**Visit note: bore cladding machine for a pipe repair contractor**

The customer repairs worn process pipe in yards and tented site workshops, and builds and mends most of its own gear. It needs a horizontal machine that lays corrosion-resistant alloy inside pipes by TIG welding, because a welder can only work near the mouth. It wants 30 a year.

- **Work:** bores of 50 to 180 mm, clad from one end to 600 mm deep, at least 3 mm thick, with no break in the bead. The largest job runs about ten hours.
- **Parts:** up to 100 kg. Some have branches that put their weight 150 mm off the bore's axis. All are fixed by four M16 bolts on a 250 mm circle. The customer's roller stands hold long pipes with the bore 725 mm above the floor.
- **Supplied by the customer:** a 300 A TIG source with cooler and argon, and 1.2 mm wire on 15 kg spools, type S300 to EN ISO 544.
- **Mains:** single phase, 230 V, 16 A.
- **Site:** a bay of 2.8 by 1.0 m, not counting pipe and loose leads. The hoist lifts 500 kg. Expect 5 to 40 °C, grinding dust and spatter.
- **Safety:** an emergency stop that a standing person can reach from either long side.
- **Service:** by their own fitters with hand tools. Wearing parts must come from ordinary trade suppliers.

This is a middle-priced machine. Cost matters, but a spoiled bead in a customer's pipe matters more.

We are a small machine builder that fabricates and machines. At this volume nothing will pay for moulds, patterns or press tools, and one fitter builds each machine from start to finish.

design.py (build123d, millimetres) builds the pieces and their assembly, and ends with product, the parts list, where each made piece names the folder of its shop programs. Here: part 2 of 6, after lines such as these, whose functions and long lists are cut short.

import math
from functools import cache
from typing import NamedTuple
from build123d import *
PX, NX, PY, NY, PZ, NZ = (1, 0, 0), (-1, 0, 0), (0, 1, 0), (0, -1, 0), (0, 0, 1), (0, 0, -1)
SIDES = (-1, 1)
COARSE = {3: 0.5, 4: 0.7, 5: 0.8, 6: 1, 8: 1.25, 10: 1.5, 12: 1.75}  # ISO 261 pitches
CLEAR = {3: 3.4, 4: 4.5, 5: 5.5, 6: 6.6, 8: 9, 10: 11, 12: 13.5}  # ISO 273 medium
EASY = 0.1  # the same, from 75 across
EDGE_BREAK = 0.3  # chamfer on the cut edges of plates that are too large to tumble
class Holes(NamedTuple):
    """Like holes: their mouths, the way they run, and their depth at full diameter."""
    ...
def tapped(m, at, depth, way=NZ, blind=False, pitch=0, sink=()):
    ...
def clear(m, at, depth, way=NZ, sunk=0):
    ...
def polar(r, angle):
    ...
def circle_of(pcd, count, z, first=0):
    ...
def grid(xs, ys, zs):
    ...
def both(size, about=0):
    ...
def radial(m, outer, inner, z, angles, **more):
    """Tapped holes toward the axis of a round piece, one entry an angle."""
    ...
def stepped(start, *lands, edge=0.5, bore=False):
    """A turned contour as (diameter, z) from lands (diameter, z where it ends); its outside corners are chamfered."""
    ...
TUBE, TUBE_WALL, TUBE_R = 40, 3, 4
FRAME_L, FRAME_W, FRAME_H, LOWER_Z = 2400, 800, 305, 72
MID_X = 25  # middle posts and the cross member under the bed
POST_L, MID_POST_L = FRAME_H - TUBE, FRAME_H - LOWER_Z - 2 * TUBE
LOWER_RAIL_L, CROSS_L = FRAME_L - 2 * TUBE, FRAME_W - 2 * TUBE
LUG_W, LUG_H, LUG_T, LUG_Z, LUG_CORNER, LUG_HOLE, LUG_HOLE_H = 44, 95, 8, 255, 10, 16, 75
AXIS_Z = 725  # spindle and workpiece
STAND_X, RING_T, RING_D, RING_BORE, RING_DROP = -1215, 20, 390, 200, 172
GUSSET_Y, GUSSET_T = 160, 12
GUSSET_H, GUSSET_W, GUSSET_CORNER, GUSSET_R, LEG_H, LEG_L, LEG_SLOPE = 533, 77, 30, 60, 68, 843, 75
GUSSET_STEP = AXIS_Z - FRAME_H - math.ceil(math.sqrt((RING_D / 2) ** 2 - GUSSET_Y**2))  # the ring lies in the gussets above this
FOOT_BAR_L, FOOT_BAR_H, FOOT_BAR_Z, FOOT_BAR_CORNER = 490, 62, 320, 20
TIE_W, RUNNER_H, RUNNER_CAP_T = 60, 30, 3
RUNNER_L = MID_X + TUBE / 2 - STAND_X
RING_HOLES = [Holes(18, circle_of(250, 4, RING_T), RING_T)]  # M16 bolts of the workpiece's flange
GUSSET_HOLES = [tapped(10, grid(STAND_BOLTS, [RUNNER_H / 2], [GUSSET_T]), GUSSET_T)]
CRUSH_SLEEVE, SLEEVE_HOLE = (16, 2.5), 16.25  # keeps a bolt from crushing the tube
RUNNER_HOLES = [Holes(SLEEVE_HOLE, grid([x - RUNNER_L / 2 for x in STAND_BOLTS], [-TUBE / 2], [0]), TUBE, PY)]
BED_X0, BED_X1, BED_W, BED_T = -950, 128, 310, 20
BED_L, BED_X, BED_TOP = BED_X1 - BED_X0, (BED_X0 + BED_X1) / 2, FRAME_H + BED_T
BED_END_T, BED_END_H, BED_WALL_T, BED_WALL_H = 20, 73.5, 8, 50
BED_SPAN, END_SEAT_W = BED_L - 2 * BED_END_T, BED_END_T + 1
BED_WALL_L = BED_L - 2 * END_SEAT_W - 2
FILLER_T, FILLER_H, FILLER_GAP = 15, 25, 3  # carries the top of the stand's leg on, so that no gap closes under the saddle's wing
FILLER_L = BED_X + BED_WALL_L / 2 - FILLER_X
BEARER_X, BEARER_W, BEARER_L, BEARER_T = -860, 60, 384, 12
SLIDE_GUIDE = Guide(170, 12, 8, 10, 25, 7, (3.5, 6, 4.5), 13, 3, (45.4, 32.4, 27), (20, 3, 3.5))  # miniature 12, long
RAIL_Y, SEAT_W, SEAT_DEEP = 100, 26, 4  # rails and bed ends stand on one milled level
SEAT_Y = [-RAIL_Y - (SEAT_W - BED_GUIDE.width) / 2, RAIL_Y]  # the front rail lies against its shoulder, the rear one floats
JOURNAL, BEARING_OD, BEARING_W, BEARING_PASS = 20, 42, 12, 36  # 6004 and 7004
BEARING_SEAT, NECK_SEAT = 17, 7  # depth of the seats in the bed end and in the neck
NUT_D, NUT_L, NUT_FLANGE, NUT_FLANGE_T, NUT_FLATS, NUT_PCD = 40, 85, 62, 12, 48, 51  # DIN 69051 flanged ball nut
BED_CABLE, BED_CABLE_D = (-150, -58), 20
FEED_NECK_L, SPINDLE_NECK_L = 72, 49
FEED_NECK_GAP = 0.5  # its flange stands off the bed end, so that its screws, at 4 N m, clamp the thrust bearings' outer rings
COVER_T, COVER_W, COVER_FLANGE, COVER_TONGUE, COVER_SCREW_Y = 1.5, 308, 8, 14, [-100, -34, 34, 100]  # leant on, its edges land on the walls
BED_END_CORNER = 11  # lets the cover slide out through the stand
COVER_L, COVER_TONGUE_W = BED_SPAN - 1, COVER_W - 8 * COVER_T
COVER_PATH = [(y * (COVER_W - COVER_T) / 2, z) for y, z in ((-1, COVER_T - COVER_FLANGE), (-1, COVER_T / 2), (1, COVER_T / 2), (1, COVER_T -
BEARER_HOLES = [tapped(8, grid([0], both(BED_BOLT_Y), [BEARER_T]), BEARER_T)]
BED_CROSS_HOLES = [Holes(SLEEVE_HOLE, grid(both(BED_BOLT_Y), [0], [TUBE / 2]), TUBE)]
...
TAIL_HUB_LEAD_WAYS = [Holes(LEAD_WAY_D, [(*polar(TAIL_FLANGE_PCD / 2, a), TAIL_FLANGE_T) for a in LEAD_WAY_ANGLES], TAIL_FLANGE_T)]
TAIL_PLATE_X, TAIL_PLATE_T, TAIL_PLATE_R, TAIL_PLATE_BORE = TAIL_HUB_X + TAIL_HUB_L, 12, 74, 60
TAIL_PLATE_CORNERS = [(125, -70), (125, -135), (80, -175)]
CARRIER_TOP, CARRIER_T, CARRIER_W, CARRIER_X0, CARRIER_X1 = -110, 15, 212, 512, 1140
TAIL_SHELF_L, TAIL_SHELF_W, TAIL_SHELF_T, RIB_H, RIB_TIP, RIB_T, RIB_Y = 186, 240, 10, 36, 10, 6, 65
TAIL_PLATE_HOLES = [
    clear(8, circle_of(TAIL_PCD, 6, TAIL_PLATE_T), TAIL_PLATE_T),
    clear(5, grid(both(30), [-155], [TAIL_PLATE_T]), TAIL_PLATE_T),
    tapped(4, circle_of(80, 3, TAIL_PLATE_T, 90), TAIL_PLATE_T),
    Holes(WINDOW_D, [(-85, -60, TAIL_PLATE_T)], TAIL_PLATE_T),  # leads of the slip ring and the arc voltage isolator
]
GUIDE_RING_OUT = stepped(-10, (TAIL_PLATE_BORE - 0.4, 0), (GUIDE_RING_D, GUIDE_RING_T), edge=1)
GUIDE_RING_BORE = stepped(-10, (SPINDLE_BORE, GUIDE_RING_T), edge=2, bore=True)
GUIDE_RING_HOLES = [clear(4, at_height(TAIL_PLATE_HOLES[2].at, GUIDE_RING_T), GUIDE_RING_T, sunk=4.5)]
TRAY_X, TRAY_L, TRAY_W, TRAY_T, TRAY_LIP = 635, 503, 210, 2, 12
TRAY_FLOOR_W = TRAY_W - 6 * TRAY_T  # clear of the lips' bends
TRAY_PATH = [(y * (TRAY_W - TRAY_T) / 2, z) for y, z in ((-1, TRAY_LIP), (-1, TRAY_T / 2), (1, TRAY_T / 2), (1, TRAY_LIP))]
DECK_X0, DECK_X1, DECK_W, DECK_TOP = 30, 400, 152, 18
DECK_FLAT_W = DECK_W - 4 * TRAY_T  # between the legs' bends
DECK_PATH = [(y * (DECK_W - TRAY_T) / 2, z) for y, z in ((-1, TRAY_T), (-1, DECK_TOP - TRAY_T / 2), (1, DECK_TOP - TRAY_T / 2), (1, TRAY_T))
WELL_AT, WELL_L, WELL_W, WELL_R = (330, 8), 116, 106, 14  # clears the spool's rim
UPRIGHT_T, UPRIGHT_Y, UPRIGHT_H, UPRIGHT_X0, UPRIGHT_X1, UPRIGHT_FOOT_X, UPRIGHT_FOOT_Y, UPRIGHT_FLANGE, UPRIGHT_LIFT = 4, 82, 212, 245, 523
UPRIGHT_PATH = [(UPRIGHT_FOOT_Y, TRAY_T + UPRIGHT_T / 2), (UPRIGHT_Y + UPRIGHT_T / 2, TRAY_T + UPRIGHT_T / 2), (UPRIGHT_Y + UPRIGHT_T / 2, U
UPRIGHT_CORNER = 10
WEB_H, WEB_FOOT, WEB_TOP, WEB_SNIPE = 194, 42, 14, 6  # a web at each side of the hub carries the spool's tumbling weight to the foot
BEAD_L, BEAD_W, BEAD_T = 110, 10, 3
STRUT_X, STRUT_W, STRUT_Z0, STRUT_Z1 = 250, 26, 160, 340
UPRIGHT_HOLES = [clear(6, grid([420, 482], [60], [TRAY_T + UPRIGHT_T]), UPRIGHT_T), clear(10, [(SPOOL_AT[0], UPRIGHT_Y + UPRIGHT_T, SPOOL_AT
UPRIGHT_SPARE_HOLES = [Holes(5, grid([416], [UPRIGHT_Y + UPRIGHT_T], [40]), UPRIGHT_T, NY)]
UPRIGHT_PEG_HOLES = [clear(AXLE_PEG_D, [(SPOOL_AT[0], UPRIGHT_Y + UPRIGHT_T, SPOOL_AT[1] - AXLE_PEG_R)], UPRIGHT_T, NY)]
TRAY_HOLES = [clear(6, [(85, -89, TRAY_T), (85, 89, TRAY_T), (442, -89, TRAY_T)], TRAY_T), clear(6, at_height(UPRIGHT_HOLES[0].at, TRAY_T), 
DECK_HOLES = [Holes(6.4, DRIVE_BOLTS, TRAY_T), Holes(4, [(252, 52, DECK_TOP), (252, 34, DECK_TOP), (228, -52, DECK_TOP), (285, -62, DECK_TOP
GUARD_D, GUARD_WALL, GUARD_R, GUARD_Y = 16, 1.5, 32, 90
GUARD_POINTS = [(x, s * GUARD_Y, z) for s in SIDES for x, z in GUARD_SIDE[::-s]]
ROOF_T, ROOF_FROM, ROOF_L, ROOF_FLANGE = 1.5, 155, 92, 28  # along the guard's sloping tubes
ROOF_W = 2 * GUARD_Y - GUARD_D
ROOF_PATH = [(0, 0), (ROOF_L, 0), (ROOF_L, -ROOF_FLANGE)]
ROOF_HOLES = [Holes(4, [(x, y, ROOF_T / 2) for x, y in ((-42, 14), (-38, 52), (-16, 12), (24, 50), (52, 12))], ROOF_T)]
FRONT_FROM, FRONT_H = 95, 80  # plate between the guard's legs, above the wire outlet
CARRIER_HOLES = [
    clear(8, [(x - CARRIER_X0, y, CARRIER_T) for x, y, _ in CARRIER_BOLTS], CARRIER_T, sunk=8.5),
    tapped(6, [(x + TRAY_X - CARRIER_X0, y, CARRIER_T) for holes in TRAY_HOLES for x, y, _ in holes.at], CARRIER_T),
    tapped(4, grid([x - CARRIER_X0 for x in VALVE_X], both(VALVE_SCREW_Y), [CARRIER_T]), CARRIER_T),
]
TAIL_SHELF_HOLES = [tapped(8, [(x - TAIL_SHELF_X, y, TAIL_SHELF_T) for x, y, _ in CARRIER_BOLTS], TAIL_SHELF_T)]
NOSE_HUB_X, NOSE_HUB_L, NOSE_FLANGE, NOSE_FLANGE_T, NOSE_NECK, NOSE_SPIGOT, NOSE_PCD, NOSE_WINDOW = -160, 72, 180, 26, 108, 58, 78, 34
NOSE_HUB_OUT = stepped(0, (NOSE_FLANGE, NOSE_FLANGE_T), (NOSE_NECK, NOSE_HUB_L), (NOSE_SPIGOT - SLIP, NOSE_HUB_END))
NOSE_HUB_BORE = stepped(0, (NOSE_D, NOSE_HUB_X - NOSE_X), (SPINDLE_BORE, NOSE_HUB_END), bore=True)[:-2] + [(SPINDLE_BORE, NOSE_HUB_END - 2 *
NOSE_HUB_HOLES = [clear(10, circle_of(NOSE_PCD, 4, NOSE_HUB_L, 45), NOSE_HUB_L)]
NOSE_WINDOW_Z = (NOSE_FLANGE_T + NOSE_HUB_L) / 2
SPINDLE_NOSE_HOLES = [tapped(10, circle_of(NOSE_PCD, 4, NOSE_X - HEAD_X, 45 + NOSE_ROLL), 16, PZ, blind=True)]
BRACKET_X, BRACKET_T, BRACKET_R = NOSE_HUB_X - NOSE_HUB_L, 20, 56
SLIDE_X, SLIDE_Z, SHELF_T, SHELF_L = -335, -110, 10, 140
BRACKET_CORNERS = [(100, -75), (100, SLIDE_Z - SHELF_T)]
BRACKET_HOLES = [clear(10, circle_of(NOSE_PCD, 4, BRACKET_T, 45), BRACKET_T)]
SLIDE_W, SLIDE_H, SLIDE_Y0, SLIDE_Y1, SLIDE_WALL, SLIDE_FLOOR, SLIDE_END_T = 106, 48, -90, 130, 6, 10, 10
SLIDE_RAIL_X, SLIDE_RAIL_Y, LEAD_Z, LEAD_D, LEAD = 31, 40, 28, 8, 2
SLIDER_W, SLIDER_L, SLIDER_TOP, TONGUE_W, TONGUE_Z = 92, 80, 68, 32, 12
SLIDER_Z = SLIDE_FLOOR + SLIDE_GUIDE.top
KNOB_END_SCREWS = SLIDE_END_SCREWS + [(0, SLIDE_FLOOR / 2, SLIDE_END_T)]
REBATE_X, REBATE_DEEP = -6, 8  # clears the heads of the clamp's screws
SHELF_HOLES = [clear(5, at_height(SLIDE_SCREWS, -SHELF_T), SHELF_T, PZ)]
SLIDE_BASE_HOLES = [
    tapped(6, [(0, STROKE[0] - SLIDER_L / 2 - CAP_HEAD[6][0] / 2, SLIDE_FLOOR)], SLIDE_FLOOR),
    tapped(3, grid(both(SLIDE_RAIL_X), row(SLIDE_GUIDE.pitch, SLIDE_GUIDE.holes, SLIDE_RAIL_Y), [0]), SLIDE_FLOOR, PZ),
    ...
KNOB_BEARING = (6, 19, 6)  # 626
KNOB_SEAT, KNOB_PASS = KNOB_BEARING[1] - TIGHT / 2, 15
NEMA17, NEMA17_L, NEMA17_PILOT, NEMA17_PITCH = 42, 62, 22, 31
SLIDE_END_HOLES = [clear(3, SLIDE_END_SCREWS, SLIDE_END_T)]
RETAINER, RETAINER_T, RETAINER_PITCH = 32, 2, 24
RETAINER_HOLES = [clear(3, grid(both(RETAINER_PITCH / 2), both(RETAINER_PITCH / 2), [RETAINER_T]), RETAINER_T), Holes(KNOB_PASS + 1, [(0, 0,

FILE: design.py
KNOB_END_HOLES = [clear(3, KNOB_END_SCREWS, SLIDE_END_T), tapped(3, [(x, y + LEAD_Z, SLIDE_END_T) for x, y, _ in RETAINER_HOLES[0].at], SLIDE_END_T)]
MOTOR_END_HOLES = SLIDE_END_HOLES + [clear(3, grid(both(NEMA17_PITCH / 2), both(NEMA17_PITCH / 2, LEAD_Z), [0]), SLIDE_END_T, PZ, sunk=4)]
LEAD_NUT_D, LEAD_NUT_L, LEAD_NUT_FLANGE, LEAD_NUT_FLANGE_T, LEAD_NUT_PCD, LEAD_NUT_SINK = 10.2, 15, 22, 3.5, 16, 7.5
TABLE_X0, TABLE_X1, TABLE_W, TABLE_T = -75, 60, 72, 15
TABLE_SCREWS = grid([2, 34], both(26), [0])
SLIDER_HOLES = [
    clear(3, block_screws(SLIDE_GUIDE, both(SLIDE_RAIL_X), [0], SLIDER_TOP), SLIDER_TOP - SLIDER_Z, sunk=23),
    tapped(5, at_height(TABLE_SCREWS, SLIDER_TOP), 12, blind=True),
    Holes(10.5, [(0, SLIDER_L / 2, LEAD_Z)], SLIDER_L, NY, sink=(23, LEAD_NUT_SINK)),
    tapped(3, [(x, SLIDER_L / 2 - LEAD_NUT_SINK, LEAD_Z + z) for x, z, _ in circle_of(LEAD_NUT_PCD, 4, 0, 45)], 8, NY, blind=True),
]
KNOB_D, KNOB_L, KNOB_NECK, KNOB_NECK_L = 36, 28, 22, 12
KNOB_OUT = stepped(0, (KNOB_NECK, KNOB_NECK_L), (KNOB_D, KNOB_L), edge=1)
KNOB_HOLES = [Holes(6, [(0, 0, 0)], 14, PZ, blind=True, reamed=True), *radial(4, KNOB_NECK, 6, KNOB_NECK_L / 2, [90])]
CLAMP_X, CLAMP_L, CLAMP_W, CLAMP_TOP, CLAMP_GAP, CLAMP_BORE = -367, 52, 50, 45.5, 1, 26
CLAMP_BASE = SLIDE_Z + SLIDER_TOP + TABLE_T
CLAMP_SCREWS = grid(both(16), both(19), [0])
TUNNEL_W, TUNNEL_H = 28, 7  # the wire liner swings in it as the slide runs out
HOOD_SCREWS = grid([CLAMP_L / 2], both(8), [30])
CLAMP_CAP_HOLES = [clear(6, at_height(CLAMP_SCREWS, CLAMP_TOP), CLAMP_TOP - CLAMP_GAP / 2)._replace(sink=(10.4, 6.5)), tapped(4, HOOD_SCREWS, 8, NX, blind=True)]
CLAMP_BASE_HOLES = [tapped(6, at_height(CLAMP_SCREWS, -CLAMP_GAP / 2), -CLAMP_BASE - CLAMP_GAP / 2)]
HOOD_L, HOOD_T, HOOD_TOP, HOOD_SKIRT, HOOD_R, HOOD_RIBS = 64, 3, 43, -15, 12, [16, 34]  # the ribs keep the manifold from turning, and let it slide
HOOD_HOLES = [clear(4, [(HOOD_T, y, z) for _, y, z in HOOD_SCREWS], HOOD_T, NX)]
TABLE_HOLES = [
    clear(5, at_height(TABLE_SCREWS, TABLE_T), TABLE_T, sunk=5.5),
    clear(6, [(x + CLAMP_X - SLIDE_X, y, 0) for x, y, _ in CLAMP_SCREWS], TABLE_T, PZ),
]
JACKET, CURRENT_TUBE, WATER_TUBE, WIRE_TUBE = (18, 1), (8, 1), (4, 0.5), (4, 1)  # diameter, wall
BRAZE, SOCKET = 0.1, 6  # gap and lap of the brazed joints
BUSH_L = CLAMP_L + 12  # 10 of creepage from the lance to the clamp
BUSH_OUT, BUSH_BORE = stepped(0, (CLAMP_BORE, BUSH_L)), stepped(0, (JACKET[0] + BOND, BUSH_L), bore=True)
TIP_X, TORCH_D, TORCH_BODY, TORCH_L, TUNGSTEN_Z, TUNGSTEN_REACH, TORCH_FLAT = -1188, 20, 24, 38, 10, 17, 6
TUNGSTEN_D, LENS_THREAD, LENS_D, CUP_D, CUP_L = 3.2, 10, 12.5, 15.5, 8  # ISO 6848 for 300 A, in a No. 8 cup
JACKET_THREAD, JACKET_THREAD_END, TORCH_RELIEF, TORCH_NECK = 17, 32, (15.6, 2), 10  # M17 x 1; the neck keeps the braze 6 from the argon's ways
TORCH_OUT = stepped(0, (TORCH_D, TORCH_BODY), (JACKET_THREAD, JACKET_THREAD_END), (TORCH_NECK, TORCH_L), edge=0.3)
TORCH_HOLES = [
    Holes(6.5, [(0, 0, TORCH_L)], 19, blind=True, sink=(CURRENT_TUBE[0] + BRAZE, SOCKET)),  # water turns here
    Holes(LENS_THREAD, [(TORCH_D / 2, 0, TUNGSTEN_Z)], 15, NX, True, 11.5, 1, (CUP_D + 0.5, TORCH_D / 2 - TORCH_FLAT)),  # M10 x 1 for the gas lens
    Holes(2, [(*polar(6.1, a), JACKET_THREAD_END) for a in both(18, 180)], JACKET_THREAD_END - TUNGSTEN_Z - 0.5, blind=True),  # argon
]
JACKET_HOLES = [tapped(JACKET_THREAD, [(0, 0, 0)], JACKET_THREAD_END - TORCH_BODY + 1, PZ, pitch=1)]
MANIFOLD_X, MANIFOLD, MANIFOLD_L, MANIFOLD_PORTS = -331, 30, 66, [27, 43, 58]  # argon, water back, water out; the first two open on the joints that are brazed through them
MANIFOLD_BORES = [(JACKET[0] + EASY, 30), (CURRENT_TUBE[0] + BRAZE, 36), (7, 46), (WATER_TUBE[0] + BRAZE, 58)]
JACKET_LAP = 10  # the jacket slides in its O-ring as it warms, and goes back by 20 to lay the head's braze open
JACKET_LEAD, JACKET_LEAD_ANGLE, JACKET_BLEND, JACKET_LIP_R = 2, 15, 2, 0.2  # ISO 3601-2 lead-in with rounded edges; it rises 0.54, the O-ring's squeeze is 0.4
O_RING_CORD, O_RING_Z, O_RING_GROOVE, O_RING_GROOVE_D = 2, 4, 2.6, 21.2
MANIFOLD_HOLES = [Holes(6, grid([MANIFOLD / 2], [0], MANIFOLD_PORTS), MANIFOLD / 2, NX, True, 9, 1), tapped(8, [(-7, MANIFOLD / 2, 54)], 11, NY, blind=True)._replace(depth=13)]
JACKET_X, CURRENT_TUBE_X, WATER_TUBE_X = TIP_X + TORCH_BODY, TIP_X + TORCH_L - SOCKET, TIP_X + TORCH_L - 16
JACKET_L, CURRENT_TUBE_L, WATER_TUBE_L = (MANIFOLD_X + depth - x for depth, x in ((JACKET_LAP, JACKET_X), (MANIFOLD_BORES[1][1], CURRENT_TUBE_X), (MANIFOLD_BORES[2][1] + SOCKET, WATER_TUBE_X)))
BEAD_PITCH = 5  # the carriage draws back so far at each turn
WIRE_R, WIRE_ANGLE, WIRE_BEND_R, WIRE_LEG, WIRE_TIP_L = 13.5, -55, 12, 8, 5.5
WIRE_KNEE, WIRE_AIM = Vector(40, *polar(WIRE_R, WIRE_ANGLE)), Vector(TUNGSTEN_Z + 2, TUNGSTEN_REACH + 2.5, -2)  # from the lance's tip; it aims at the pool's leading edge
WIRE_WAY = (WIRE_AIM - WIRE_KNEE).normalized()
WIRE_POINTS = [(711, *polar(WIRE_R, WIRE_ANGLE)), tuple(WIRE_KNEE), tuple(WIRE_KNEE + WIRE_WAY * WIRE_LEG)]  # guide and tip stay within radius 16, so that the tungsten touches first
WIRE_GUIDE_HOLES = [Holes(3, WIRE_POINTS[-1:], 4.5, tuple(-WIRE_WAY), True, 3, COARSE[3])]
CERAMIC_X, CERAMIC_D, CERAMIC_BORE = TIP_X + 46, 6, WIRE_TUBE[0] + EASY  # insulates the filler wire from the live jacket
CLIP_X, CLIP_T, CLIP_R, CLIP_NOSE = [-1085, -685], 10, 12, 4.3
CLIP_HOLES = [Holes(JACKET[0] + EASY, [(0, 0, CLIP_T)], CLIP_T), Holes(CERAMIC_D + EASY, [(WIRE_R, 0, CLIP_T)], CLIP_T)]
CLIP_SET_SCREWS = radial(3, 2 * CLIP_R, JACKET[0], CLIP_T / 2, [180])
WRAP = (20, 0.8)
GRIP_X, GRIP_L, GRIP_R, GRIP_NOSE, GRIP_SINK, NIPPLE_L = -492, 24, 15, 8, 8, 10  # the guide is turned and slid in its clamp to aim the wire; the clamp stays outside the pipe
GRIP_HOLES = [
    Holes(JACKET[0] + EASY, [(0, 0, GRIP_L)], GRIP_L, sink=(WRAP[0], GRIP_SINK)),
    Holes(WRAP[0], [(0, 0, 0)], GRIP_SINK, PZ),
    Holes(5, [(WIRE_R, 0, GRIP_L)], GRIP_L, thread=7, pitch=COARSE[5]),
]
GRIP_SET_SCREWS = [*radial(3, 2 * GRIP_R, JACKET[0], GRIP_L / 2, [180]), tapped(3, [(WIRE_R + GRIP_NOSE, 0, GRIP_SINK - 2)], GRIP_NOSE - 1, NX)]
WRAP_X, FRONT_WRAP_L = GRIP_X + GRIP_L - GRIP_SINK, 50
WRAP_L = CLAMP_X - BUSH_L / 2 - WRAP_X
GUIDE_SLEEVE_X, GUIDE_SLEEVE_D, GUIDE_SLEEVE_L = -625, 8.8, 90

# ---------------------------------------------------------------- drag chain
LINK, LINK_W, LINK_H, LINK_SIDE, CHAIN_Y = 46, 80, 26, 7, 220
CHAIN_START = (66, 292)
CHAIN_TURNS = [0, -3.5] + [0] * 11 + [15, 35, 35, 35, 35, 22] + [0] * 12 + [6.5]  # at each link's first pin
CHAIN_HINGES = [*range(4, 19), len(CHAIN_TURNS) - 1]  # the pins that the bend rolls through, and the last one
CHAIN_SHELF_L, CHAIN_SHELF_T = 52, 6
LINK_SCREWS = grid([LINK / 2], both(20), [0])


def chain_links():
    """Each link's first pin, and the way it heads."""
    (x, z), heading, links = CHAIN_START, 0, []
    for turn in CHAIN_TURNS:
        heading += turn
        links.append((x, z, heading))
        x, z = x + polar(LINK, heading)[0], z + polar(LINK, heading)[1]
    return links


CHAIN = chain_links()
CHAIN_SHELF_HOLES = [tapped(5, [(CHAIN_START[0] + x - MID_X - TUBE / 2, y, CHAIN_SHELF_T) for x, y, _ in LINK_SCREWS], CHAIN_SHELF_T),
                     tapped(8, [(17, 24, 0)], CHAIN_SHELF_T, PZ), tapped(5, [(CHAIN_SHELF_L - 12, 0, 0)], CHAIN_SHELF_T, PZ)]  # the frame's bond and earth
TOW_T, TOW_X0, TOW_LEG_L, TOW_L, TOW_UP = 5, -100, 76, 180, 45  # bracket that tows the chain
TOW_Z = CHAIN[-1][1] - LINK_H / 2
TOW_PATH = [(TOW_T / 2, TOW_UP), (TOW_T / 2, -TOW_T / 2), (CHAIN_Y + LINK_W / 2 - HEAD_W / 2, -TOW_T / 2)]
TOW_HOLES = [clear(6, grid([15, 61], [TOW_T], [30]), TOW_T, NY), tapped(5, [(CHAIN[-1][0] - x - TOW_X0, CHAIN_Y - HEAD_W / 2 + y, 0) for x, y, _ in LINK_SCREWS], TOW_T)]
STATION, STATION_BASE, STATION_H, STATION_WALL, STATION_Z = 68, 27, 53, 2.5, 815  # stop buttons on the headstock's near and far sides
STATION_HOLES = clear(4, grid(both(20), both(27), [STATION_WALL]), STATION_WALL)
REAR_SIDE_HOLES = [tapped(6, [(HEAD_X - TOW_X0 - x, TOW_Z + z - HEAD_Z, HEAD_SIDE_T) for x, _, z in TOW_HOLES[0].at], HEAD_SIDE_T),
                   tapped(4, [(x, y + STATION_Z - HEAD_Z, HEAD_SIDE_T) for x, y, _ in STATION_HOLES.at], HEAD_SIDE_T),
                   tapped(8, [(0, 165, HEAD_SIDE_T)], HEAD_SIDE_T), tapped(5, [(0, 130, HEAD_SIDE_T)], HEAD_SIDE_T)]  # the headstock's bond and earth


# ================================================================ features, used inside a builder
CUT = Mode.SUBTRACT
LOW = (Align.CENTER, Align.CENTER, Align.MIN)


def block(x0, x1, y0, y1, z0, z1, mode=Mode.ADD):
    with Locations(((x0 + x1) / 2, (y0 + y1) / 2, (z0 + z1) / 2)):
        Box(abs(x1 - x0), abs(y1 - y0), abs(z1 - z0), mode=mode)


def rods(d, starts, way, length, mode=Mode.ADD):
    with Locations(*[Plane(start, z_dir=way) for start in starts]):
        Cylinder(d / 2, length, align=LOW, mode=mode)


def disc(d, z0, z1, at=(0, 0), mode=Mode.ADD):
    rods(d, [(*at, z0)], PZ, z1 - z0, mode)


def hexagon(flats, z0, z1, mode=Mode.ADD):
    extrude(Pos(0, 0, z0) * Face(Wire.make_polygon([polar(flats / math.sqrt(3), 60 * k) for k in range(6)])), z1 - z0, dir=PZ, mode=mode)


def drill(table):
    """Cuts the holes of a table: core, thread at its major diameter, drill point and counterbore."""
    for holes in table:
        point = holes.core / 2 / math.tan(math.radians(59)) * holes.blind
        lands = [land for land in (holes.sink, (holes.d, holes.thread) if holes.thread else ()) if land]
        if not lands or lands[-1][1] < holes.depth:
            lands.append((holes.core, holes.depth))
        contour = [(0, 0), *stepped(0, *lands, edge=0), (0, holes.depth + point)]
        if holes.counterdrilled:
            contour[3] = (holes.d, holes.sink[1] + (holes.sink[0] - holes.d) / 2 / math.tan(math.radians(59)))
        cutter = Solid.revolve(Face(Wire.make_polygon([(d / 2, 0, z) for d, z in contour])), 360, Axis.Z)
        add([Plane(mouth, z_dir=holes.way) * cutter for mouth in holes.at], mode=CUT)


def level_faces(piece):
    return piece.faces().filter_by(Plane.XY).sort_by(Axis.Z)


def end_chamfers(xs, z):
    """Section of the chamfers across the ends of a folded sheet's flat."""
    with BuildSketch(Plane.XZ) as section:
        with Locations(*[(x, z) for x in xs]):
            RegularPolygon(EDGE_BREAK, 4)
    return section.sketch


def half_section(outer, bore=None):
    """The sketch that a turned piece is revolved from."""
    inner = bore or [(0, outer[0][1]), (0, outer[-1][1])]
    with BuildSketch(Plane.XZ) as section:
        Polygon(*[(d / 2, z) for d, z in outer + inner[::-1]], align=None)
    return section.sketch


def bent_section(path, t, x):
    """Section at x of sheet t thick along a middle line of (y, z), with square bends of inside radius t."""
    corners = [Vector(p) for p in path]
    normals = [Vector(0, 0, 1).cross(b - a).normalized() for a, b in zip(corners, corners[1:])]
    shifts = [normals[0], *[a + b for a, b in zip(normals, normals[1:])], normals[-1]]
    left, right = ([p + s * side * t / 2 for p, s in zip(corners, shifts)] for side in (1, -1))
    with BuildSketch(Plane.YZ.offset(x)) as section:
        Polygon(*right, *left[::-1], align=None)
        for k in range(1, len(path) - 1):
            inner, outer = (left[k], right[k]) if normals[k - 1].cross(normals[k]).Z > 0 else (right[k], left[k])
            fillet(section.vertices().sort_by_distance(inner)[0], t)
            fillet(section.vertices().sort_by_distance(outer)[0], 2 * t)
    return section.sketch


def gear_section(module, teeth, z, first=0):
    """Involute spur teeth, 20 degrees, with the middle of a tooth at the angle first."""
    pitch = module * teeth / 2
    base, root, tip = pitch * math.cos(math.radians(20)), pitch - 1.25 * module, pitch + module

    def half_tooth(r):
        involute = [math.tan(a) - a for a in (math.radians(20), math.acos(min(base / r, 1)))]
        return math.degrees((math.pi * module / 2 - BACKLASH) / (2 * pitch) + involute[0] - involute[1])

    radii = (max(root, base), pitch, tip)
    with BuildSketch(Plane.XY.offset(z)) as section:
        with BuildLine():
            edges = []
            for k in range(teeth):
                middle, step = first + 360 * k / teeth, 360 / teeth
                for side in SIDES:
                    edges.append(Edge.make_three_point_arc(*[polar(r, middle + side * half_tooth(r)) for r in radii]))
                    if base > root:
                        edges.append(Edge.make_line(*[polar(r, middle + side * half_tooth(r)) for r in (root, base)]))
                edges.append(Edge.make_three_point_arc(*[polar(tip, middle + side * half_tooth(tip)) for side in (-1, 0, 1)]))
                edges.append(Edge.make_three_point_arc(*[polar(root, middle + a) for a in (half_tooth(root), step / 2, step - half_tooth(root))]))
            add(edges)
        make_face()
    return section.sketch


def meshing(first, teeth, toward, mate_teeth):
    """The angle of a tooth of the gear that lies in the direction toward, and meshes with one that has a tooth at first."""
    return (toward + 180 + 180 / mate_teeth + (toward - first) * teeth / mate_teeth) % (360 / mate_teeth)


def key_seat(z, d, width, length, sink):
    """Floor of a keyway on the +x side of a shaft."""
    with BuildSketch(Plane((d / 2 - sink, 0, z), x_dir=PZ, z_dir=PX)) as floor:
        SlotOverall(length, width)
    return floor.sketch


def shield_outline(radius, corners):
    """A round top about the axis, with tangents down to a symmetric foot."""
    x, y = corners[0]
    touch = polar(radius, math.degrees(math.atan2(y, x) + math.acos(radius / math.hypot(x, y))))
    side = [touch, *corners]
    with BuildSketch() as outline:
        with BuildLine():
            Polyline(*[(-x, y) for x, y in side], *side[::-1])
            ThreePointArc(touch, (0, radius), (-touch[0], touch[1]))
        make_face()
    return outline.sketch


def turned(outer, bore=None, holes=()):
    with BuildPart() as piece:
        revolve(half_section(outer, bore), Axis.Z)
        drill(holes)
    return piece.part


def box_tube(length, wide=TUBE, high=TUBE, mitred=False, holes=()):
    """Rectangular tube along x; mitres leave the -y side long."""
    with BuildPart() as tube:
        with BuildSketch(Plane.YZ):
            RectangleRounded(wide, high, TUBE_R)
            RectangleRounded(wide - 2 * TUBE_WALL, high - 2 * TUBE_WALL, TUBE_R - TUBE_WALL, mode=CUT)
        extrude(amount=length / 2, both=True)
        for end in SIDES if mitred else ():
            split(bisect_by=Plane((end * (length - wide) / 2, 0, 0), z_dir=(end, 1, 0)), keep=Keep.BOTTOM)
        drill(holes)
    return tube.part


def round_tube(size, length):
    with BuildPart() as tube:
        with BuildSketch():
            Circle(size[0] / 2)
            Circle(size[0] / 2 - size[1], mode=CUT)
        extrude(amount=length)
    return tube.part


def bent_tube(points, d, wall, radius):
    with BuildPart() as tube:
        with BuildLine() as path:
            FilletPolyline(*points, radius=radius)
        with BuildSketch(Plane(points[0], z_dir=Vector(points[1]) - Vector(points[0]))):
            Circle(d / 2)
            Circle(d / 2 - wall, mode=CUT)
        sweep(path=path.line)
    return tube.part


def plate(x0, x1, y0, y1, t, holes=(), z=0, chamfered=0):
    """chamfered: 1 breaks the edges of the top face, 2 those of both."""
    with BuildPart() as piece:
        with BuildSketch(Plane.XY.offset(z)):
            with Locations((x0, y0)):
                Rectangle(x1 - x0, y1 - y0, align=Align.MIN)
        extrude(amount=t)
        if chamfered:
            chamfer(level_faces(piece)[-chamfered:].edges(), EDGE_BREAK)
        drill(holes)
    return piece.part


# ================================================================ frame and ring stand
def make_front_top_rail():
    return box_tube(FRAME_L, mitred=True, holes=FRONT_RAIL_HOLES)


def make_rear_top_rail():
    return box_tube(FRAME_L, mitred=True)


def make_top_end():
    return box_tube(FRAME_W, mitred=True)


def make_corner_post():
    return box_tube(POST_L)


def make_middle_post():
    return box_tube(MID_POST_L)


def make_lower_rail():
    return box_tube(LOWER_RAIL_L)


def make_lower_end():
    return box_tube(CROSS_L)


def make_cross_member():
    return box_tube(CROSS_L, holes=BED_CROSS_HOLES)


def make_runner():
    return box_tube(RUNNER_L, high=RUNNER_H, holes=RUNNER_HOLES)


def make_crush_sleeve():
    return round_tube(CRUSH_SLEEVE, TUBE)


def make_stand_tie():
    return box_tube(2 * GUSSET_Y, TIE_W, RUNNER_H)


def make_runner_cap():
    with BuildPart() as cap:
        with BuildSketch():
            RectangleRounded(TUBE, RUNNER_H, TUBE_R)
        extrude(amount=RUNNER_CAP_T)
    return cap.part


def make_lifting_lug():
    with BuildPart() as lug:
        with BuildSketch() as outline:
            Rectangle(LUG_W, LUG_H, align=(Align.CENTER, Align.MIN))
            chamfer(outline.vertices().group_by(Axis.Y)[-1], LUG_CORNER)
            with Locations((0, LUG_HOLE_H)):
                Circle(LUG_HOLE / 2, mode=CUT)
        extrude(amount=LUG_T)
    return lug.part


def make_bed_bearer():
    return plate(*both(BEARER_W / 2), *both(BEARER_L / 2), BEARER_T, BEARER_HOLES)


def make_chain_shelf():
    return plate(0, CHAIN_SHELF_L, *both(LINK_W / 2), CHAIN_SHELF_T, CHAIN_SHELF_HOLES)


def make_ring_plate():
    with BuildPart() as ring:
        with BuildSketch():
            Circle(RING_D / 2)
            Rectangle(2 * GUSSET_Y, RING_DROP, align=(Align.CENTER, Align.MAX))
            with Locations((0, -RING_DROP)):
                Rectangle(RING_D, RING_D, align=(Align.CENTER, Align.MAX), mode=CUT)
            Circle(RING_BORE / 2, mode=CUT)
        extrude(amount=RING_T)
        drill(RING_HOLES)
        chamfer(level_faces(ring).edges(), EDGE_BREAK)
    return ring.part


def make_stand_gusset():
    with BuildPart() as gusset:
        with BuildSketch() as outline:
            Polygon((0, 0), (LEG_L, 0), (LEG_L - LEG_SLOPE, LEG_H), (GUSSET_W, LEG_H), (GUSSET_W, GUSSET_H - GUSSET_CORNER), (GUSSET_W - GUSSET_CORNER, GUSSET_H),
                    (RING_T, GUSSET_H), (RING_T, GUSSET_STEP), (0, GUSSET_STEP), align=None)
            fillet(outline.vertices().sort_by_distance((GUSSET_W, LEG_H))[0], GUSSET_R)
        extrude(amount=GUSSET_T)
        chamfer(level_faces(gusset).edges(), EDGE_BREAK)
        drill(GUSSET_HOLES)
    return gusset.part


def make_stand_foot_bar():
    with BuildPart() as bar:
        with BuildSketch() as outline:
            Rectangle(FOOT_BAR_L, FOOT_BAR_H, align=(Align.CENTER, Align.MIN))
            chamfer(outline.vertices().group_by(Axis.Y)[-1], FOOT_BAR_CORNER)
        extrude(amount=GUSSET_T)
        chamfer(level_faces(bar).edges(), EDGE_BREAK)
    return bar.part


# ================================================================ bed and carriage
def make_bed_plate():
    with BuildPart() as bed:
        with BuildSketch():
            Rectangle(BED_L, BED_W)
            with Locations((BED_CABLE[0] - BED_X, BED_CABLE[1])):
                Circle(BED_CABLE_D / 2, mode=CUT)
        extrude(amount=BED_T)
        chamfer(level_faces(bed)[0].outer_wire().edges() + level_faces(bed).edges().filter_by(GeomType.CIRCLE), EDGE_BREAK)
        with BuildSketch(Plane.XY.offset(BED_T)):
            with Locations(*[(0, y) for y in SEAT_Y]):
                Rectangle(BED_L, SEAT_W)
            with GridLocations(BED_L - END_SEAT_W, 0, 2, 1):
                Rectangle(END_SEAT_W, BED_W)
        extrude(amount=-SEAT_DEEP, mode=CUT)
        drill(BED_PLATE_HOLES)
    return bed.part


def make_bed_wall():
    return plate(*both(BED_WALL_L / 2), *both(BED_WALL_T / 2), BED_WALL_H, z=-BED_WALL_H / 2)


def make_bed_filler():
    with BuildPart() as filler:
        with BuildSketch():
            Polygon((0, 0), (FILLER_H * LEG_SLOPE / LEG_H, -FILLER_H), (FILLER_L, -FILLER_H), (FILLER_L, 0), align=None)
        extrude(amount=FILLER_T)
        chamfer(level_faces(filler).edges(), EDGE_BREAK)
    return filler.part


def make_bed_end():
    with BuildPart() as end:
        with BuildSketch() as outline:
            Rectangle(BED_W, BED_END_H, align=(Align.CENTER, Align.MIN))
            chamfer(outline.vertices().group_by(Axis.Y)[-1], BED_END_CORNER)
        extrude(amount=BED_END_T)
        with Locations((*BED_END_BORE, BED_END_T)):
            CounterBoreHole(BEARING_PASS / 2, BEARING_OD / 2, BEARING_SEAT)
        drill(BED_END_HOLES)
    return end.part


def make_feed_neck():
    return turned(*neck_contours(FEED_NECK_L, FEED_NECK_GAP), NECK_HOLES)


def make_spindle_neck():
    return turned(*neck_contours(SPINDLE_NECK_L), NECK_HOLES)


def make_bearing_cap():
    return turned(END_CAP_OUT, holes=[END_CAP_HOLLOW, *END_CAP_HOLES])


def torque_arm(neck):
    with BuildPart() as arm:
        extrude(bent_section(arm_path(neck), ARM_T, -ARM_W / 2), ARM_W, dir=PX)
        disc(WORM_SPIGOT + 1, -ARM_T, 0, mode=CUT)
        drill(ARM_HOLES + arm_foot_holes(neck))
    return arm.part


def make_feed_torque_arm():
    return torque_arm(FEED_NECK_L)


def make_spindle_torque_arm():
    return torque_arm(SPINDLE_NECK_L)


def make_way_cover():
    with BuildPart() as cover:
        with BuildSketch():
            Rectangle(BED_SPAN + 2 * COVER_TONGUE, COVER_TONGUE_W)
        extrude(amount=COVER_T)
        chamfer(level_faces(cover).edges().filter_by(Axis.Y), EDGE_BREAK)
        extrude(bent_section(COVER_PATH, COVER_T, -COVER_L / 2), COVER_L, dir=PX)
        chamfer(level_faces(cover)[:2].edges(), EDGE_BREAK)
        drill(COVER_HOLES)
    return cover.part


def make_saddle():
    half = [(CHANNEL_W / 2, CHANNEL_DEEP), (CHANNEL_W / 2, 0), (SADDLE_BODY_W / 2, 0), (SADDLE_BODY_W / 2, SADDLE_T - WING_T), (SADDLE_W / 2, SADDLE_T - WING_T),
            (SADDLE_W / 2, SADDLE_H), (SADDLE_W / 2 - EAR_W, SADDLE_H), (SADDLE_W / 2 - EAR_W, SADDLE_T)]
    with BuildPart() as saddle:
        with BuildSketch(Plane.YZ):
            Polygon(*half, *[(-y, z) for y, z in half[::-1]], align=None)
        extrude(amount=SADDLE_L / 2, both=True)
        drill(SADDLE_HOLES)
    return saddle.part


def make_cover_glide():
    return turned(GLIDE_OUT, holes=[GLIDE_HOLE])


def make_nut_housing():
    with BuildPart() as housing:
        with BuildSketch():
            Rectangle(HOUSING_W, HOUSING_H)
            Circle(NUT_D / 2, mode=CUT)
        extrude(amount=HOUSING_L)
        drill(HOUSING_HOLES)
    return housing.part

def make_carriage_plate():
    return plate(*both(CARRIAGE_L / 2), *both(CARRIAGE_W / 2), CARRIAGE_T, CARRIAGE_HOLES, chamfered=2)


def make_tow_bracket():
    with BuildPart() as bracket:
        extrude(bent_section(TOW_PATH, TOW_T, 0), TOW_L, dir=PX)
        block(TOW_LEG_L, TOW_L, 0, CHAIN_Y - LINK_W / 2 - HEAD_W / 2, -TOW_T, TOW_UP, CUT)
        drill(TOW_HOLES)
    return bracket.part


# ================================================================ electrical box
def make_box_tub():
    with BuildPart() as tub:
        extrude(bent_section(BOX_PATH, BOX_T, -BOX_L / 2), BOX_L, dir=PX)
        with BuildSketch(Plane.XZ.offset(BOX_W / 2)):
            with Locations((FAN_X - BOX_X, FAN_Z - BOX_Z)):
                Circle(FAN_DUCT / 2)
                with GridLocations(FAN_PITCH, FAN_PITCH, 2, 2):
                    Circle(CLEAR[4] / 2)
            with Locations((OUTLET_AT[0] - BOX_X, OUTLET_AT[1] - BOX_Z)):
                Circle(OUTLET_D / 2)
                with GridLocations(OUTLET_PITCH, OUTLET_PITCH, 2, 2):
                    Circle(PILOT / 2)
            with Locations(*[(x - BOX_X, z - BOX_Z) for x, z in FRONT_GLANDS]):
                Circle(GLAND_HOLE / 2)
        extrude(amount=-BOX_T, mode=CUT)
        with BuildSketch(Plane.XZ.offset(-BOX_W / 2)):
            with Locations((DOOR_X - BOX_X, DOOR_Z - BOX_Z)):
                RectangleRounded(DOOR_L - 2 * DOOR_LAP, DOOR_H - 2 * DOOR_LAP, 5)
                with Locations(*at_height(DOOR_SCREWS, 0)):
                    Circle(PILOT / 2)
            with Locations(*[(x - BOX_X, z - BOX_Z) for x, z in REAR_GLANDS]):
                Circle(GLAND_HOLE / 2)
        extrude(amount=BOX_T, mode=CUT)
        drill([Holes(PILOT, at_height(LID_SCREWS, BOX_H), BOX_T), Holes(8.7, at_height(HANGERS, BOX_H), BOX_T),  # M6 clinch nuts
               Holes(7.1, [(x + PANEL_X - BOX_X, y, BOX_T) for x, y, _ in PANEL_SCREWS], BOX_T),  # M5 clinch standoffs
               Holes(5, [(EARTH_STUD[0] - BOX_X, EARTH_STUD[1], BOX_T)], BOX_T)])
    return tub.part


def box_end(holes=()):
    with BuildPart() as end:
        with BuildSketch():
            RectangleRounded(BOX_W, BOX_H, 2 * BOX_T, align=(Align.CENTER, Align.MIN))
        extrude(amount=BOX_T)
        chamfer(level_faces(end)[-1].edges(), EDGE_BREAK)
        drill(holes)
    return end.part


def make_box_left_end():
    return box_end()


def make_box_right_end():
    return box_end([Holes(GLAND_HOLE, [(END_GLAND[0], END_GLAND[1] - BOX_Z, BOX_T)], BOX_T)])


def make_box_lid():
    return plate(*both(BOX_L / 2), *both(LID_W / 2), BOX_T,
                 [clear(4, LID_SCREWS, BOX_T), clear(6, HANGERS, BOX_T), Holes(BED_CABLE_D, [(BED_CABLE[0] - BOX_X, BED_CABLE[1], BOX_T)], BOX_T)])


def make_box_door():
    with BuildPart() as door:
        with BuildSketch():
            RectangleRounded(DOOR_L, DOOR_H, 4)
            with GridLocations(VENT_PITCH, 0, VENTS, 1):
                SlotOverall(VENT_L, VENT_W, rotation=90, mode=CUT)
        extrude(amount=BOX_T)
        back, front = level_faces(door)
        chamfer(front.edges() + back.outer_wire().edges(), EDGE_BREAK)
        drill(DOOR_HOLES)
    return door.part


def make_box_hanger():
    return turned(HANGER_OUT, HANGER_BORE)


def make_mounting_plate():
    return plate(*both(PANEL_L / 2), *both(PANEL_W / 2), PANEL_T, PANEL_HOLES + [clear(5, PANEL_SCREWS, PANEL_T)])


def make_feeder_board():
    return plate(*both(BOARD_L / 2), *both(BOARD_W / 2), BOARD_T, BOARD_HOLES)


def make_receiver_bracket():
    with BuildPart() as bracket:
        extrude(bent_section(HOOK_PATH, HOOK_T, -HOOK_W / 2), HOOK_W, dir=PX)
        drill(HOOK_HOLES)
    return bracket.part


# ================================================================ headstock
def make_headstock_foot():
    return plate(*both(CARRIAGE_L / 2), *both(CARRIAGE_W / 2), HEAD_FOOT_T, HEAD_FOOT_HOLES, chamfered=1)


def headstock_plate(pinion, seat, holes):
    """About the spindle's axis, its outer face up; seat is the depth of the pinion bearing's bore."""
    with BuildPart() as wall:
        with BuildSketch():
            with Locations((0, HEAD_Z - AXIS_Z)):
                Rectangle(HEAD_PLATE_W, HEAD_H, align=(Align.CENTER, Align.MIN))
            Circle(CARTRIDGE_D / 2, mode=CUT)
            with Locations(pinion):
                Circle(BEARING_PASS / 2, mode=CUT)
        extrude(amount=HEAD_PLATE_T)
        disc(BEARING_OD, HEAD_PLATE_T - seat, HEAD_PLATE_T, pinion, CUT)
        disc(FACING_D, HEAD_PLATE_T - FACING_DEEP, HEAD_PLATE_T, mode=CUT)
        drill(holes)
    return wall.part


def make_headstock_front_plate():
    return headstock_plate(FRONT_PINION_AT, HEAD_PLATE_T, FRONT_PLATE_HOLES)


def make_headstock_rear_plate():
    return headstock_plate(PINION_AT, REAR_SEAT, REAR_PLATE_HOLES)


def make_headstock_near_side():
    return plate(*both(HEAD_L / 2), 0, HEAD_H, HEAD_SIDE_T, REAR_SIDE_HOLES[1:2], chamfered=1)  # the stop station's holes alone


def make_headstock_far_side():
    return plate(*both(HEAD_L / 2), 0, HEAD_H, HEAD_SIDE_T, REAR_SIDE_HOLES, chamfered=1)


def make_headstock_cover():
    return plate(*both(HEAD_L / 2), *both(HEAD_W / 2), HEAD_COVER_T, HEAD_COVER_HOLES, chamfered=2)


def make_bearing_cartridge():
    return turned(CARTRIDGE_OUT, CARTRIDGE_BORE, CARTRIDGE_HOLES)


def make_front_seal_cap():
    return turned(*cap_contours(FRONT_SEAL), CAP_HOLES)


def make_rear_seal_cap():
    return turned(*cap_contours(REAR_SEAL), CAP_HOLES)


def window_floor(angle):
    return Rot(0, 0, angle) * key_seat(WINDOW_X - HEAD_X, TAIL_D, WINDOW_D, WINDOW_L, TAIL_D / 2 - WINDOW_FLOOR)


def make_spindle():
    with BuildPart() as spindle:
        revolve(half_section(SPINDLE_OUT, [(SPINDLE_BORE, SPINDLE_OUT[k][1]) for k in (0, -1)]), Axis.Z)
        with BuildSketch(Plane.XY.offset(THREAD_START)):  # relief of the lock nut's thread
            Circle(NOSE_D / 2)
            Circle(RELIEF_D / 2, mode=CUT)
        extrude(amount=-RELIEF_W, mode=CUT)
        extrude(key_seat(0, SEAT_D, KEY_W, KEY_L, KEY_SINK), KEY_H, mode=CUT)
        for angle in WINDOW_ANGLES:
            extrude(window_floor(angle), TAIL_D / 2, mode=CUT)
        drill(SPINDLE_NOSE_HOLES + SPINDLE_TAIL_HOLES)
    return spindle.part


def make_spindle_wheel():
    with BuildPart() as wheel:
        extrude(gear_section(MODULE, WHEEL_TEETH, -WHEEL_W / 2), WHEEL_W, dir=PZ)
        Cylinder(WHEEL_HUB / 2, WHEEL_HUB_L)
        revolve(half_section(WHEEL_BORE), Axis.Z, mode=CUT)
        block(0, SEAT_D / 2 + KEY_RISE, *both(KEY_W / 2), *both(WHEEL_HUB_L / 2), CUT)
        drill(WHEEL_WINDOWS + WHEEL_HOLES)
    return wheel.part


def make_pinion():
    with BuildPart() as pinion:
        extrude(gear_section(MODULE, PINION_TEETH, -PINION_W / 2), PINION_W, dir=PZ)
        revolve(half_section(PINION_BORE), Axis.Z, mode=CUT)
        block(0, JOURNAL / 2 + SMALL_KEY_RISE, *both(SMALL_KEY / 2), *both(PINION_W / 2), CUT)
    return pinion.part


def make_pinion_shaft():
    with BuildPart() as shaft:
        revolve(half_section(SHAFT_OUT), Axis.Z)
        for z, d in SHAFT_KEYS:
            extrude(key_seat(z, d, SMALL_KEY, SMALL_KEY_L, SMALL_KEY_SINK), SMALL_KEY, mode=CUT)
    return shaft.part


def make_pinion_sleeve():
    return turned(SLEEVE_OUT, SLEEVE_BORE)


# ================================================================ collector, union and tail
def make_collector_hub():
    return turned(COLLECTOR_HUB_OUT, COLLECTOR_HUB_BORE, COLLECTOR_HUB_HOLES)


def make_collector_insulator():
    return turned(INSULATOR_OUT, INSULATOR_BORE, INSULATOR_HOLES)


def make_collector_ring():
    return turned(COLLECTOR_OUT, COLLECTOR_IN, COLLECTOR_HOLES)


def make_brush_pillar():
    return turned(PILLAR_OUT, PILLAR_BORE)


def make_brush_yoke():
    with BuildPart() as yoke:
        with BuildSketch() as outline:
            SlotArc(Edge.make_circle(YOKE_R, start_angle=YOKE_ANGLE - YOKE_SPAN / 2, end_angle=YOKE_ANGLE + YOKE_SPAN / 2), YOKE_W)
            for angle in PILLAR_ANGLES:
                with Locations(polar(PILLAR_R, angle)):
                    Circle(YOKE_LOBE / 2)
                    Rectangle(PILLAR_R - YOKE_R, YOKE_LOBE, rotation=angle, align=(Align.MAX, Align.CENTER))
            roots = [v for v in outline.vertices() if any(abs(Vector(v).cross(Vector(polar(1, a))).length - YOKE_LOBE / 2) < 0.01 for a in PILLAR_ANGLES) and Vector(v).length < PILLAR_R]
            fillet(roots, 6)
        extrude(amount=YOKE_T)
        drill(YOKE_HOLES)
    return yoke.part


def make_brush_holder():
    with BuildPart() as holder:
        Box(HOLDER_W, HOLDER_T, HOLDER_H, align=LOW)
        with BuildSketch():
            RectangleRounded(BRUSH_W + BRUSH_PLAY, BRUSH_T + BRUSH_PLAY, POCKET_R)
        extrude(amount=HOLDER_H, mode=CUT)
        drill(HOLDER_HOLES)
    return holder.part


def make_brush_cap():
    with BuildPart() as cap:
        with BuildSketch():
            RectangleRounded(HOLDER_W, HOLDER_T, 2)
            SlotCenterPoint((0, HOLDER_T / 2), (0, 0), PIGTAIL_SLOT, mode=CUT)
        extrude(amount=BRUSH_CAP_T)
        drill(BRUSH_CAP_HOLES)
    return cap.part


def make_brush_spring():
    return round_tube((SPRING_D, SPRING_WIRE), SPRING_L)


def make_terminal_base():
    return plate(*both(TERMINAL_L / 2), *both(TERMINAL_W / 2), TERMINAL_T, TERMINAL_HOLES)


def make_bus_bar():
    return plate(*both(BUS_W / 2), *both(BUS_L / 2), BUS_T, BUS_HOLES)


def make_union_rotor():
    return turned(ROTOR_OUT, ROTOR_BORE, ROTOR_DUCTS + ROTOR_PORTS + ROTOR_SET_SCREWS)


def make_union_housing():
    with BuildPart() as housing:
        revolve(half_section(UNION_OUT, UNION_BORE), Axis.Z)
        for d, z0, z1 in UNION_GROOVES:
            disc(d, z0, z1, mode=CUT)
        drill(UNION_PORTS + UNION_DRAINS + UNION_STAYS + UNION_END_HOLES)
    return housing.part


def make_union_cover():
    with BuildPart() as cover:
        with BuildSketch():
            Circle(UNION_COVER_D / 2)
            Circle(UNION_COVER_BORE / 2, mode=CUT)
        extrude(amount=UNION_COVER_T)
        drill(UNION_COVER_HOLES)
    return cover.part


def make_union_stay():
    return turned(STAY_OUT, STAY_BORE)


def make_torque_bar():
    return plate(*both(BAR / 2), *both(BAR / 2), BAR_L, BAR_HOLES)


def make_torque_bar_foot():
    return plate(*both(BAR_FOOT_W / 2), *both(BAR_FOOT_L / 2), BAR_FOOT_T, BAR_FOOT_HOLES)


def make_torque_tab():
    return plate(TAB_IN, TAB_OUT, *both(TAB_W / 2), TAB_T, TAB_HOLES)


def make_tail_hub():
    return turned(TAIL_HUB_OUT, TAIL_HUB_BORE, TAIL_HUB_HOLES + TAIL_HUB_END_HOLES + TAIL_HUB_LEAD_WAYS)


def make_tail_plate():
    with BuildPart() as tail:
        extrude(shield_outline(TAIL_PLATE_R, TAIL_PLATE_CORNERS), TAIL_PLATE_T, dir=PZ)
        disc(TAIL_PLATE_BORE, 0, TAIL_PLATE_T, mode=CUT)
        drill(TAIL_PLATE_HOLES)
    return tail.part


def make_tail_shelf():
    return plate(0, TAIL_SHELF_L, *both(TAIL_SHELF_W / 2), TAIL_SHELF_T, TAIL_SHELF_HOLES)


def make_tail_rib():
    with BuildPart() as rib:
        with BuildSketch():
            Polygon((0, 0), (0, -RIB_H), (TAIL_SHELF_L, -RIB_TIP), (TAIL_SHELF_L, 0), align=None)
        extrude(amount=RIB_T)
    return rib.part


def make_hose_guide_ring():
    return turned(GUIDE_RING_OUT, GUIDE_RING_BORE, GUIDE_RING_HOLES)


def make_feeder_carrier():
    with BuildPart() as carrier:
        add(plate(0, CARRIER_X1 - CARRIER_X0, *both(CARRIER_W / 2), CARRIER_T, CARRIER_HOLES))
        under, *_, top = level_faces(carrier)
        chamfer(under.edges() + top.edges(), EDGE_BREAK)
    return carrier.part


# ================================================================ wire feeder's frame
def make_feeder_tray():
    with BuildPart() as tray:
        extrude(bent_section(TRAY_PATH, TRAY_T, 0), TRAY_L, dir=PX)
        with BuildSketch():
            with Locations(WELL_AT):
                RectangleRounded(WELL_L, WELL_W, WELL_R)
        extrude(amount=TRAY_T, mode=CUT)
        _, floor, lips = level_faces(tray).group_by(Axis.Z)  # the underside lies on the carrier
        chamfer(lips.edges() + floor[0].inner_wires()[0].edges(), EDGE_BREAK)
        extrude(end_chamfers((0, TRAY_L), TRAY_T), TRAY_FLOOR_W / 2, both=True, mode=CUT)
        drill(TRAY_HOLES)
    return tray.part


def make_feeder_deck():
    with BuildPart() as deck:
        extrude(bent_section(DECK_PATH, TRAY_T, DECK_X0), DECK_X1 - DECK_X0, dir=PX)
        with BuildSketch(Plane.XY.offset(DECK_TOP)):
            with Locations(WELL_AT):
                RectangleRounded(WELL_L, WELL_W, WELL_R)
        extrude(amount=-TRAY_T, mode=CUT)
        chamfer(level_faces(deck)[-1].inner_wires()[0].edges(), EDGE_BREAK)
        extrude(end_chamfers((DECK_X0, DECK_X1), DECK_TOP), DECK_FLAT_W / 2, both=True, mode=CUT)
        drill(DECK_HOLES)
    return deck.part


def make_spool_upright():
    with BuildPart() as upright:
        extrude(bent_section(UPRIGHT_PATH, UPRIGHT_T, UPRIGHT_X0), UPRIGHT_X1 - UPRIGHT_X0, dir=PX)
        for end, foot in zip((UPRIGHT_X0, UPRIGHT_X1), UPRIGHT_FOOT_X):
            block(end, foot, 0, TRAY_W, 0, UPRIGHT_LIFT, CUT)
            fillet(upright.edges().filter_by(Axis.Y).sort_by_distance((foot, UPRIGHT_Y, UPRIGHT_LIFT))[0], UPRIGHT_CORNER)
        fillet(upright.edges().filter_by(Axis.Z).group_by(Axis.Y)[-1], UPRIGHT_CORNER)
        drill(UPRIGHT_HOLES + UPRIGHT_SPARE_HOLES + UPRIGHT_PEG_HOLES)
    return upright.part


def make_upright_web():
    with BuildPart() as web:
        with BuildSketch() as outline:
            Polygon((0, 0), (WEB_FOOT, 0), (WEB_TOP, WEB_H), (0, WEB_H), align=None)
            chamfer(outline.vertices().sort_by_distance((0, 0))[0], WEB_SNIPE)
            fillet(outline.vertices().sort_by_distance((WEB_TOP, WEB_H))[0], UPRIGHT_CORNER)
        extrude(amount=UPRIGHT_T)
    return web.part


def make_feeder_rib():
    with BuildPart() as rib:
        with BuildSketch():
            SlotOverall(BEAD_L, BEAD_W)
        extrude(amount=BEAD_T)
    return rib.part


def make_guard_front():
    return plate(*both(ROOF_W / 2), FRONT_FROM, FRONT_FROM + FRONT_H, ROOF_T, z=-ROOF_T / 2)


def make_guard_strut():
    return plate(0, STRUT_W, 0, STRUT_Z1 - STRUT_Z0, UPRIGHT_T)


def make_feeder_guard():
    return bent_tube(GUARD_POINTS, GUARD_D, GUARD_WALL, GUARD_R)


def make_guard_panel():
    with BuildPart() as panel:
        extrude(bent_section(ROOF_PATH, ROOF_T, -ROOF_W / 2), ROOF_W, dir=PX)
        drill(ROOF_HOLES)
    return panel.part


# ================================================================ torch slide and lance
def make_nose_hub():
    with BuildPart() as hub:
        revolve(half_section(NOSE_HUB_OUT, NOSE_HUB_BORE), Axis.Z)
        rods(NOSE_WINDOW, [(0, 0, NOSE_WINDOW_Z)], NY, NOSE_NECK, CUT)  # the torch's hoses leave here
        drill(NOSE_HUB_HOLES)
    return hub.part

def make_torch_bracket():
    with BuildPart() as bracket:
        extrude(shield_outline(BRACKET_R, BRACKET_CORNERS), BRACKET_T, dir=PZ)
        disc(NOSE_SPIGOT, 0, BRACKET_T, mode=CUT)
        drill(BRACKET_HOLES)
    return bracket.part


def make_torch_shelf():
    back = BRACKET_X - BRACKET_T - SLIDE_X
    return plate(back - SHELF_L, back, SLIDE_Y0 - SLIDE_END_T, SLIDE_Y1 + SLIDE_END_T, SHELF_T, SHELF_HOLES, -SHELF_T)


def make_slide_base():
    with BuildPart() as base:
        with BuildSketch(Plane.XZ.offset(-SLIDE_Y1)):
            Rectangle(SLIDE_W, SLIDE_H, align=(Align.CENTER, Align.MIN))
            with Locations((0, SLIDE_FLOOR)):
                Rectangle(SLIDE_W - 2 * SLIDE_WALL, SLIDE_H, align=(Align.CENTER, Align.MIN), mode=CUT)
        extrude(amount=SLIDE_Y1 - SLIDE_Y0)
        drill(SLIDE_BASE_HOLES)
    return base.part


def make_slide_knob_end():
    with BuildPart() as end:
        Box(SLIDE_W, SLIDE_H, SLIDE_END_T, align=(Align.CENTER, Align.MIN, Align.MIN))
        with Locations((0, LEAD_Z, SLIDE_END_T)):
            CounterBoreHole(KNOB_PASS / 2, KNOB_SEAT / 2, KNOB_BEARING[2])
        drill(KNOB_END_HOLES)
    return end.part


def make_bearing_retainer():
    return plate(*both(RETAINER / 2), *both(RETAINER / 2), RETAINER_T, RETAINER_HOLES)


def make_slide_motor_end():
    with BuildPart() as end:
        Box(SLIDE_W, SLIDE_H, SLIDE_END_T, align=(Align.CENTER, Align.MIN, Align.MIN))
        with Locations((0, LEAD_Z, SLIDE_END_T)):
            Hole(NEMA17_PILOT / 2)
        drill(MOTOR_END_HOLES)
    return end.part


def make_slide_knob():
    return turned(KNOB_OUT, holes=KNOB_HOLES)


def make_slider():
    with BuildPart() as slider:
        with BuildSketch(Plane.XZ):
            with Locations((0, SLIDER_TOP)):
                Rectangle(SLIDER_W, SLIDER_TOP - SLIDER_Z, align=(Align.CENTER, Align.MAX))
                Rectangle(TONGUE_W, SLIDER_TOP - TONGUE_Z, align=(Align.CENTER, Align.MAX))
        extrude(amount=SLIDER_L / 2, both=True)
        block(-SLIDER_W / 2, REBATE_X, *both(SLIDER_L / 2), SLIDER_TOP - REBATE_DEEP, SLIDER_TOP, CUT)
        drill(SLIDER_HOLES)
    return slider.part


def make_torch_table():
    return plate(TABLE_X0, TABLE_X1, *both(TABLE_W / 2), TABLE_T, TABLE_HOLES)


def clamp_half(z0, z1, holes):
    with BuildPart() as half:
        with BuildSketch(Plane.YZ):
            with Locations((0, z0)):
                Rectangle(CLAMP_W, z1 - z0, align=(Align.CENTER, Align.MIN))
            Circle(CLAMP_BORE / 2, mode=CUT)
        extrude(amount=CLAMP_L / 2, both=True)
        drill(holes)
    return half.part


def make_clamp_base():
    with BuildPart() as base:
        add(clamp_half(CLAMP_BASE, -CLAMP_GAP / 2, CLAMP_BASE_HOLES))
        block(*both(CLAMP_L / 2), *both(TUNNEL_W / 2), CLAMP_BASE, CLAMP_BASE + TUNNEL_H, CUT)
    return base.part


def make_clamp_cap():
    return clamp_half(CLAMP_GAP / 2, CLAMP_TOP, CLAMP_CAP_HOLES)


def make_lance_bush():
    return turned(BUSH_OUT, BUSH_BORE)


def make_manifold_hood():
    """From the clamp's rear face, on the lance's axis."""
    wall = CLAMP_W / 2
    with BuildPart() as hood:
        with BuildSketch(Plane.YZ) as section:
            Polygon((-wall, HOOD_SKIRT), (HOOD_T - wall, HOOD_SKIRT), (HOOD_T - wall, CLAMP_BORE / 2 + 2), (wall, CLAMP_BORE / 2 + 2), (wall, HOOD_TOP), (-wall, HOOD_TOP), align=None)
            fillet(section.vertices().sort_by_distance((-wall, HOOD_TOP))[0], HOOD_R)
        extrude(amount=HOOD_L)
        with BuildSketch(Plane.YZ.offset(HOOD_T)):
            with Locations((HOOD_T - wall, HOOD_TOP - HOOD_T)):
                RectangleRounded(2 * CLAMP_W, 2 * CLAMP_W, HOOD_R - HOOD_T, align=(Align.MIN, Align.MAX))
        extrude(amount=HOOD_L, mode=CUT)
        for x in HOOD_RIBS:
            block(x, x + HOOD_T, -wall, -MANIFOLD / 2 - 0.3, HOOD_SKIRT, HOOD_TOP - HOOD_R)
        drill(HOOD_HOLES)
    return hood.part
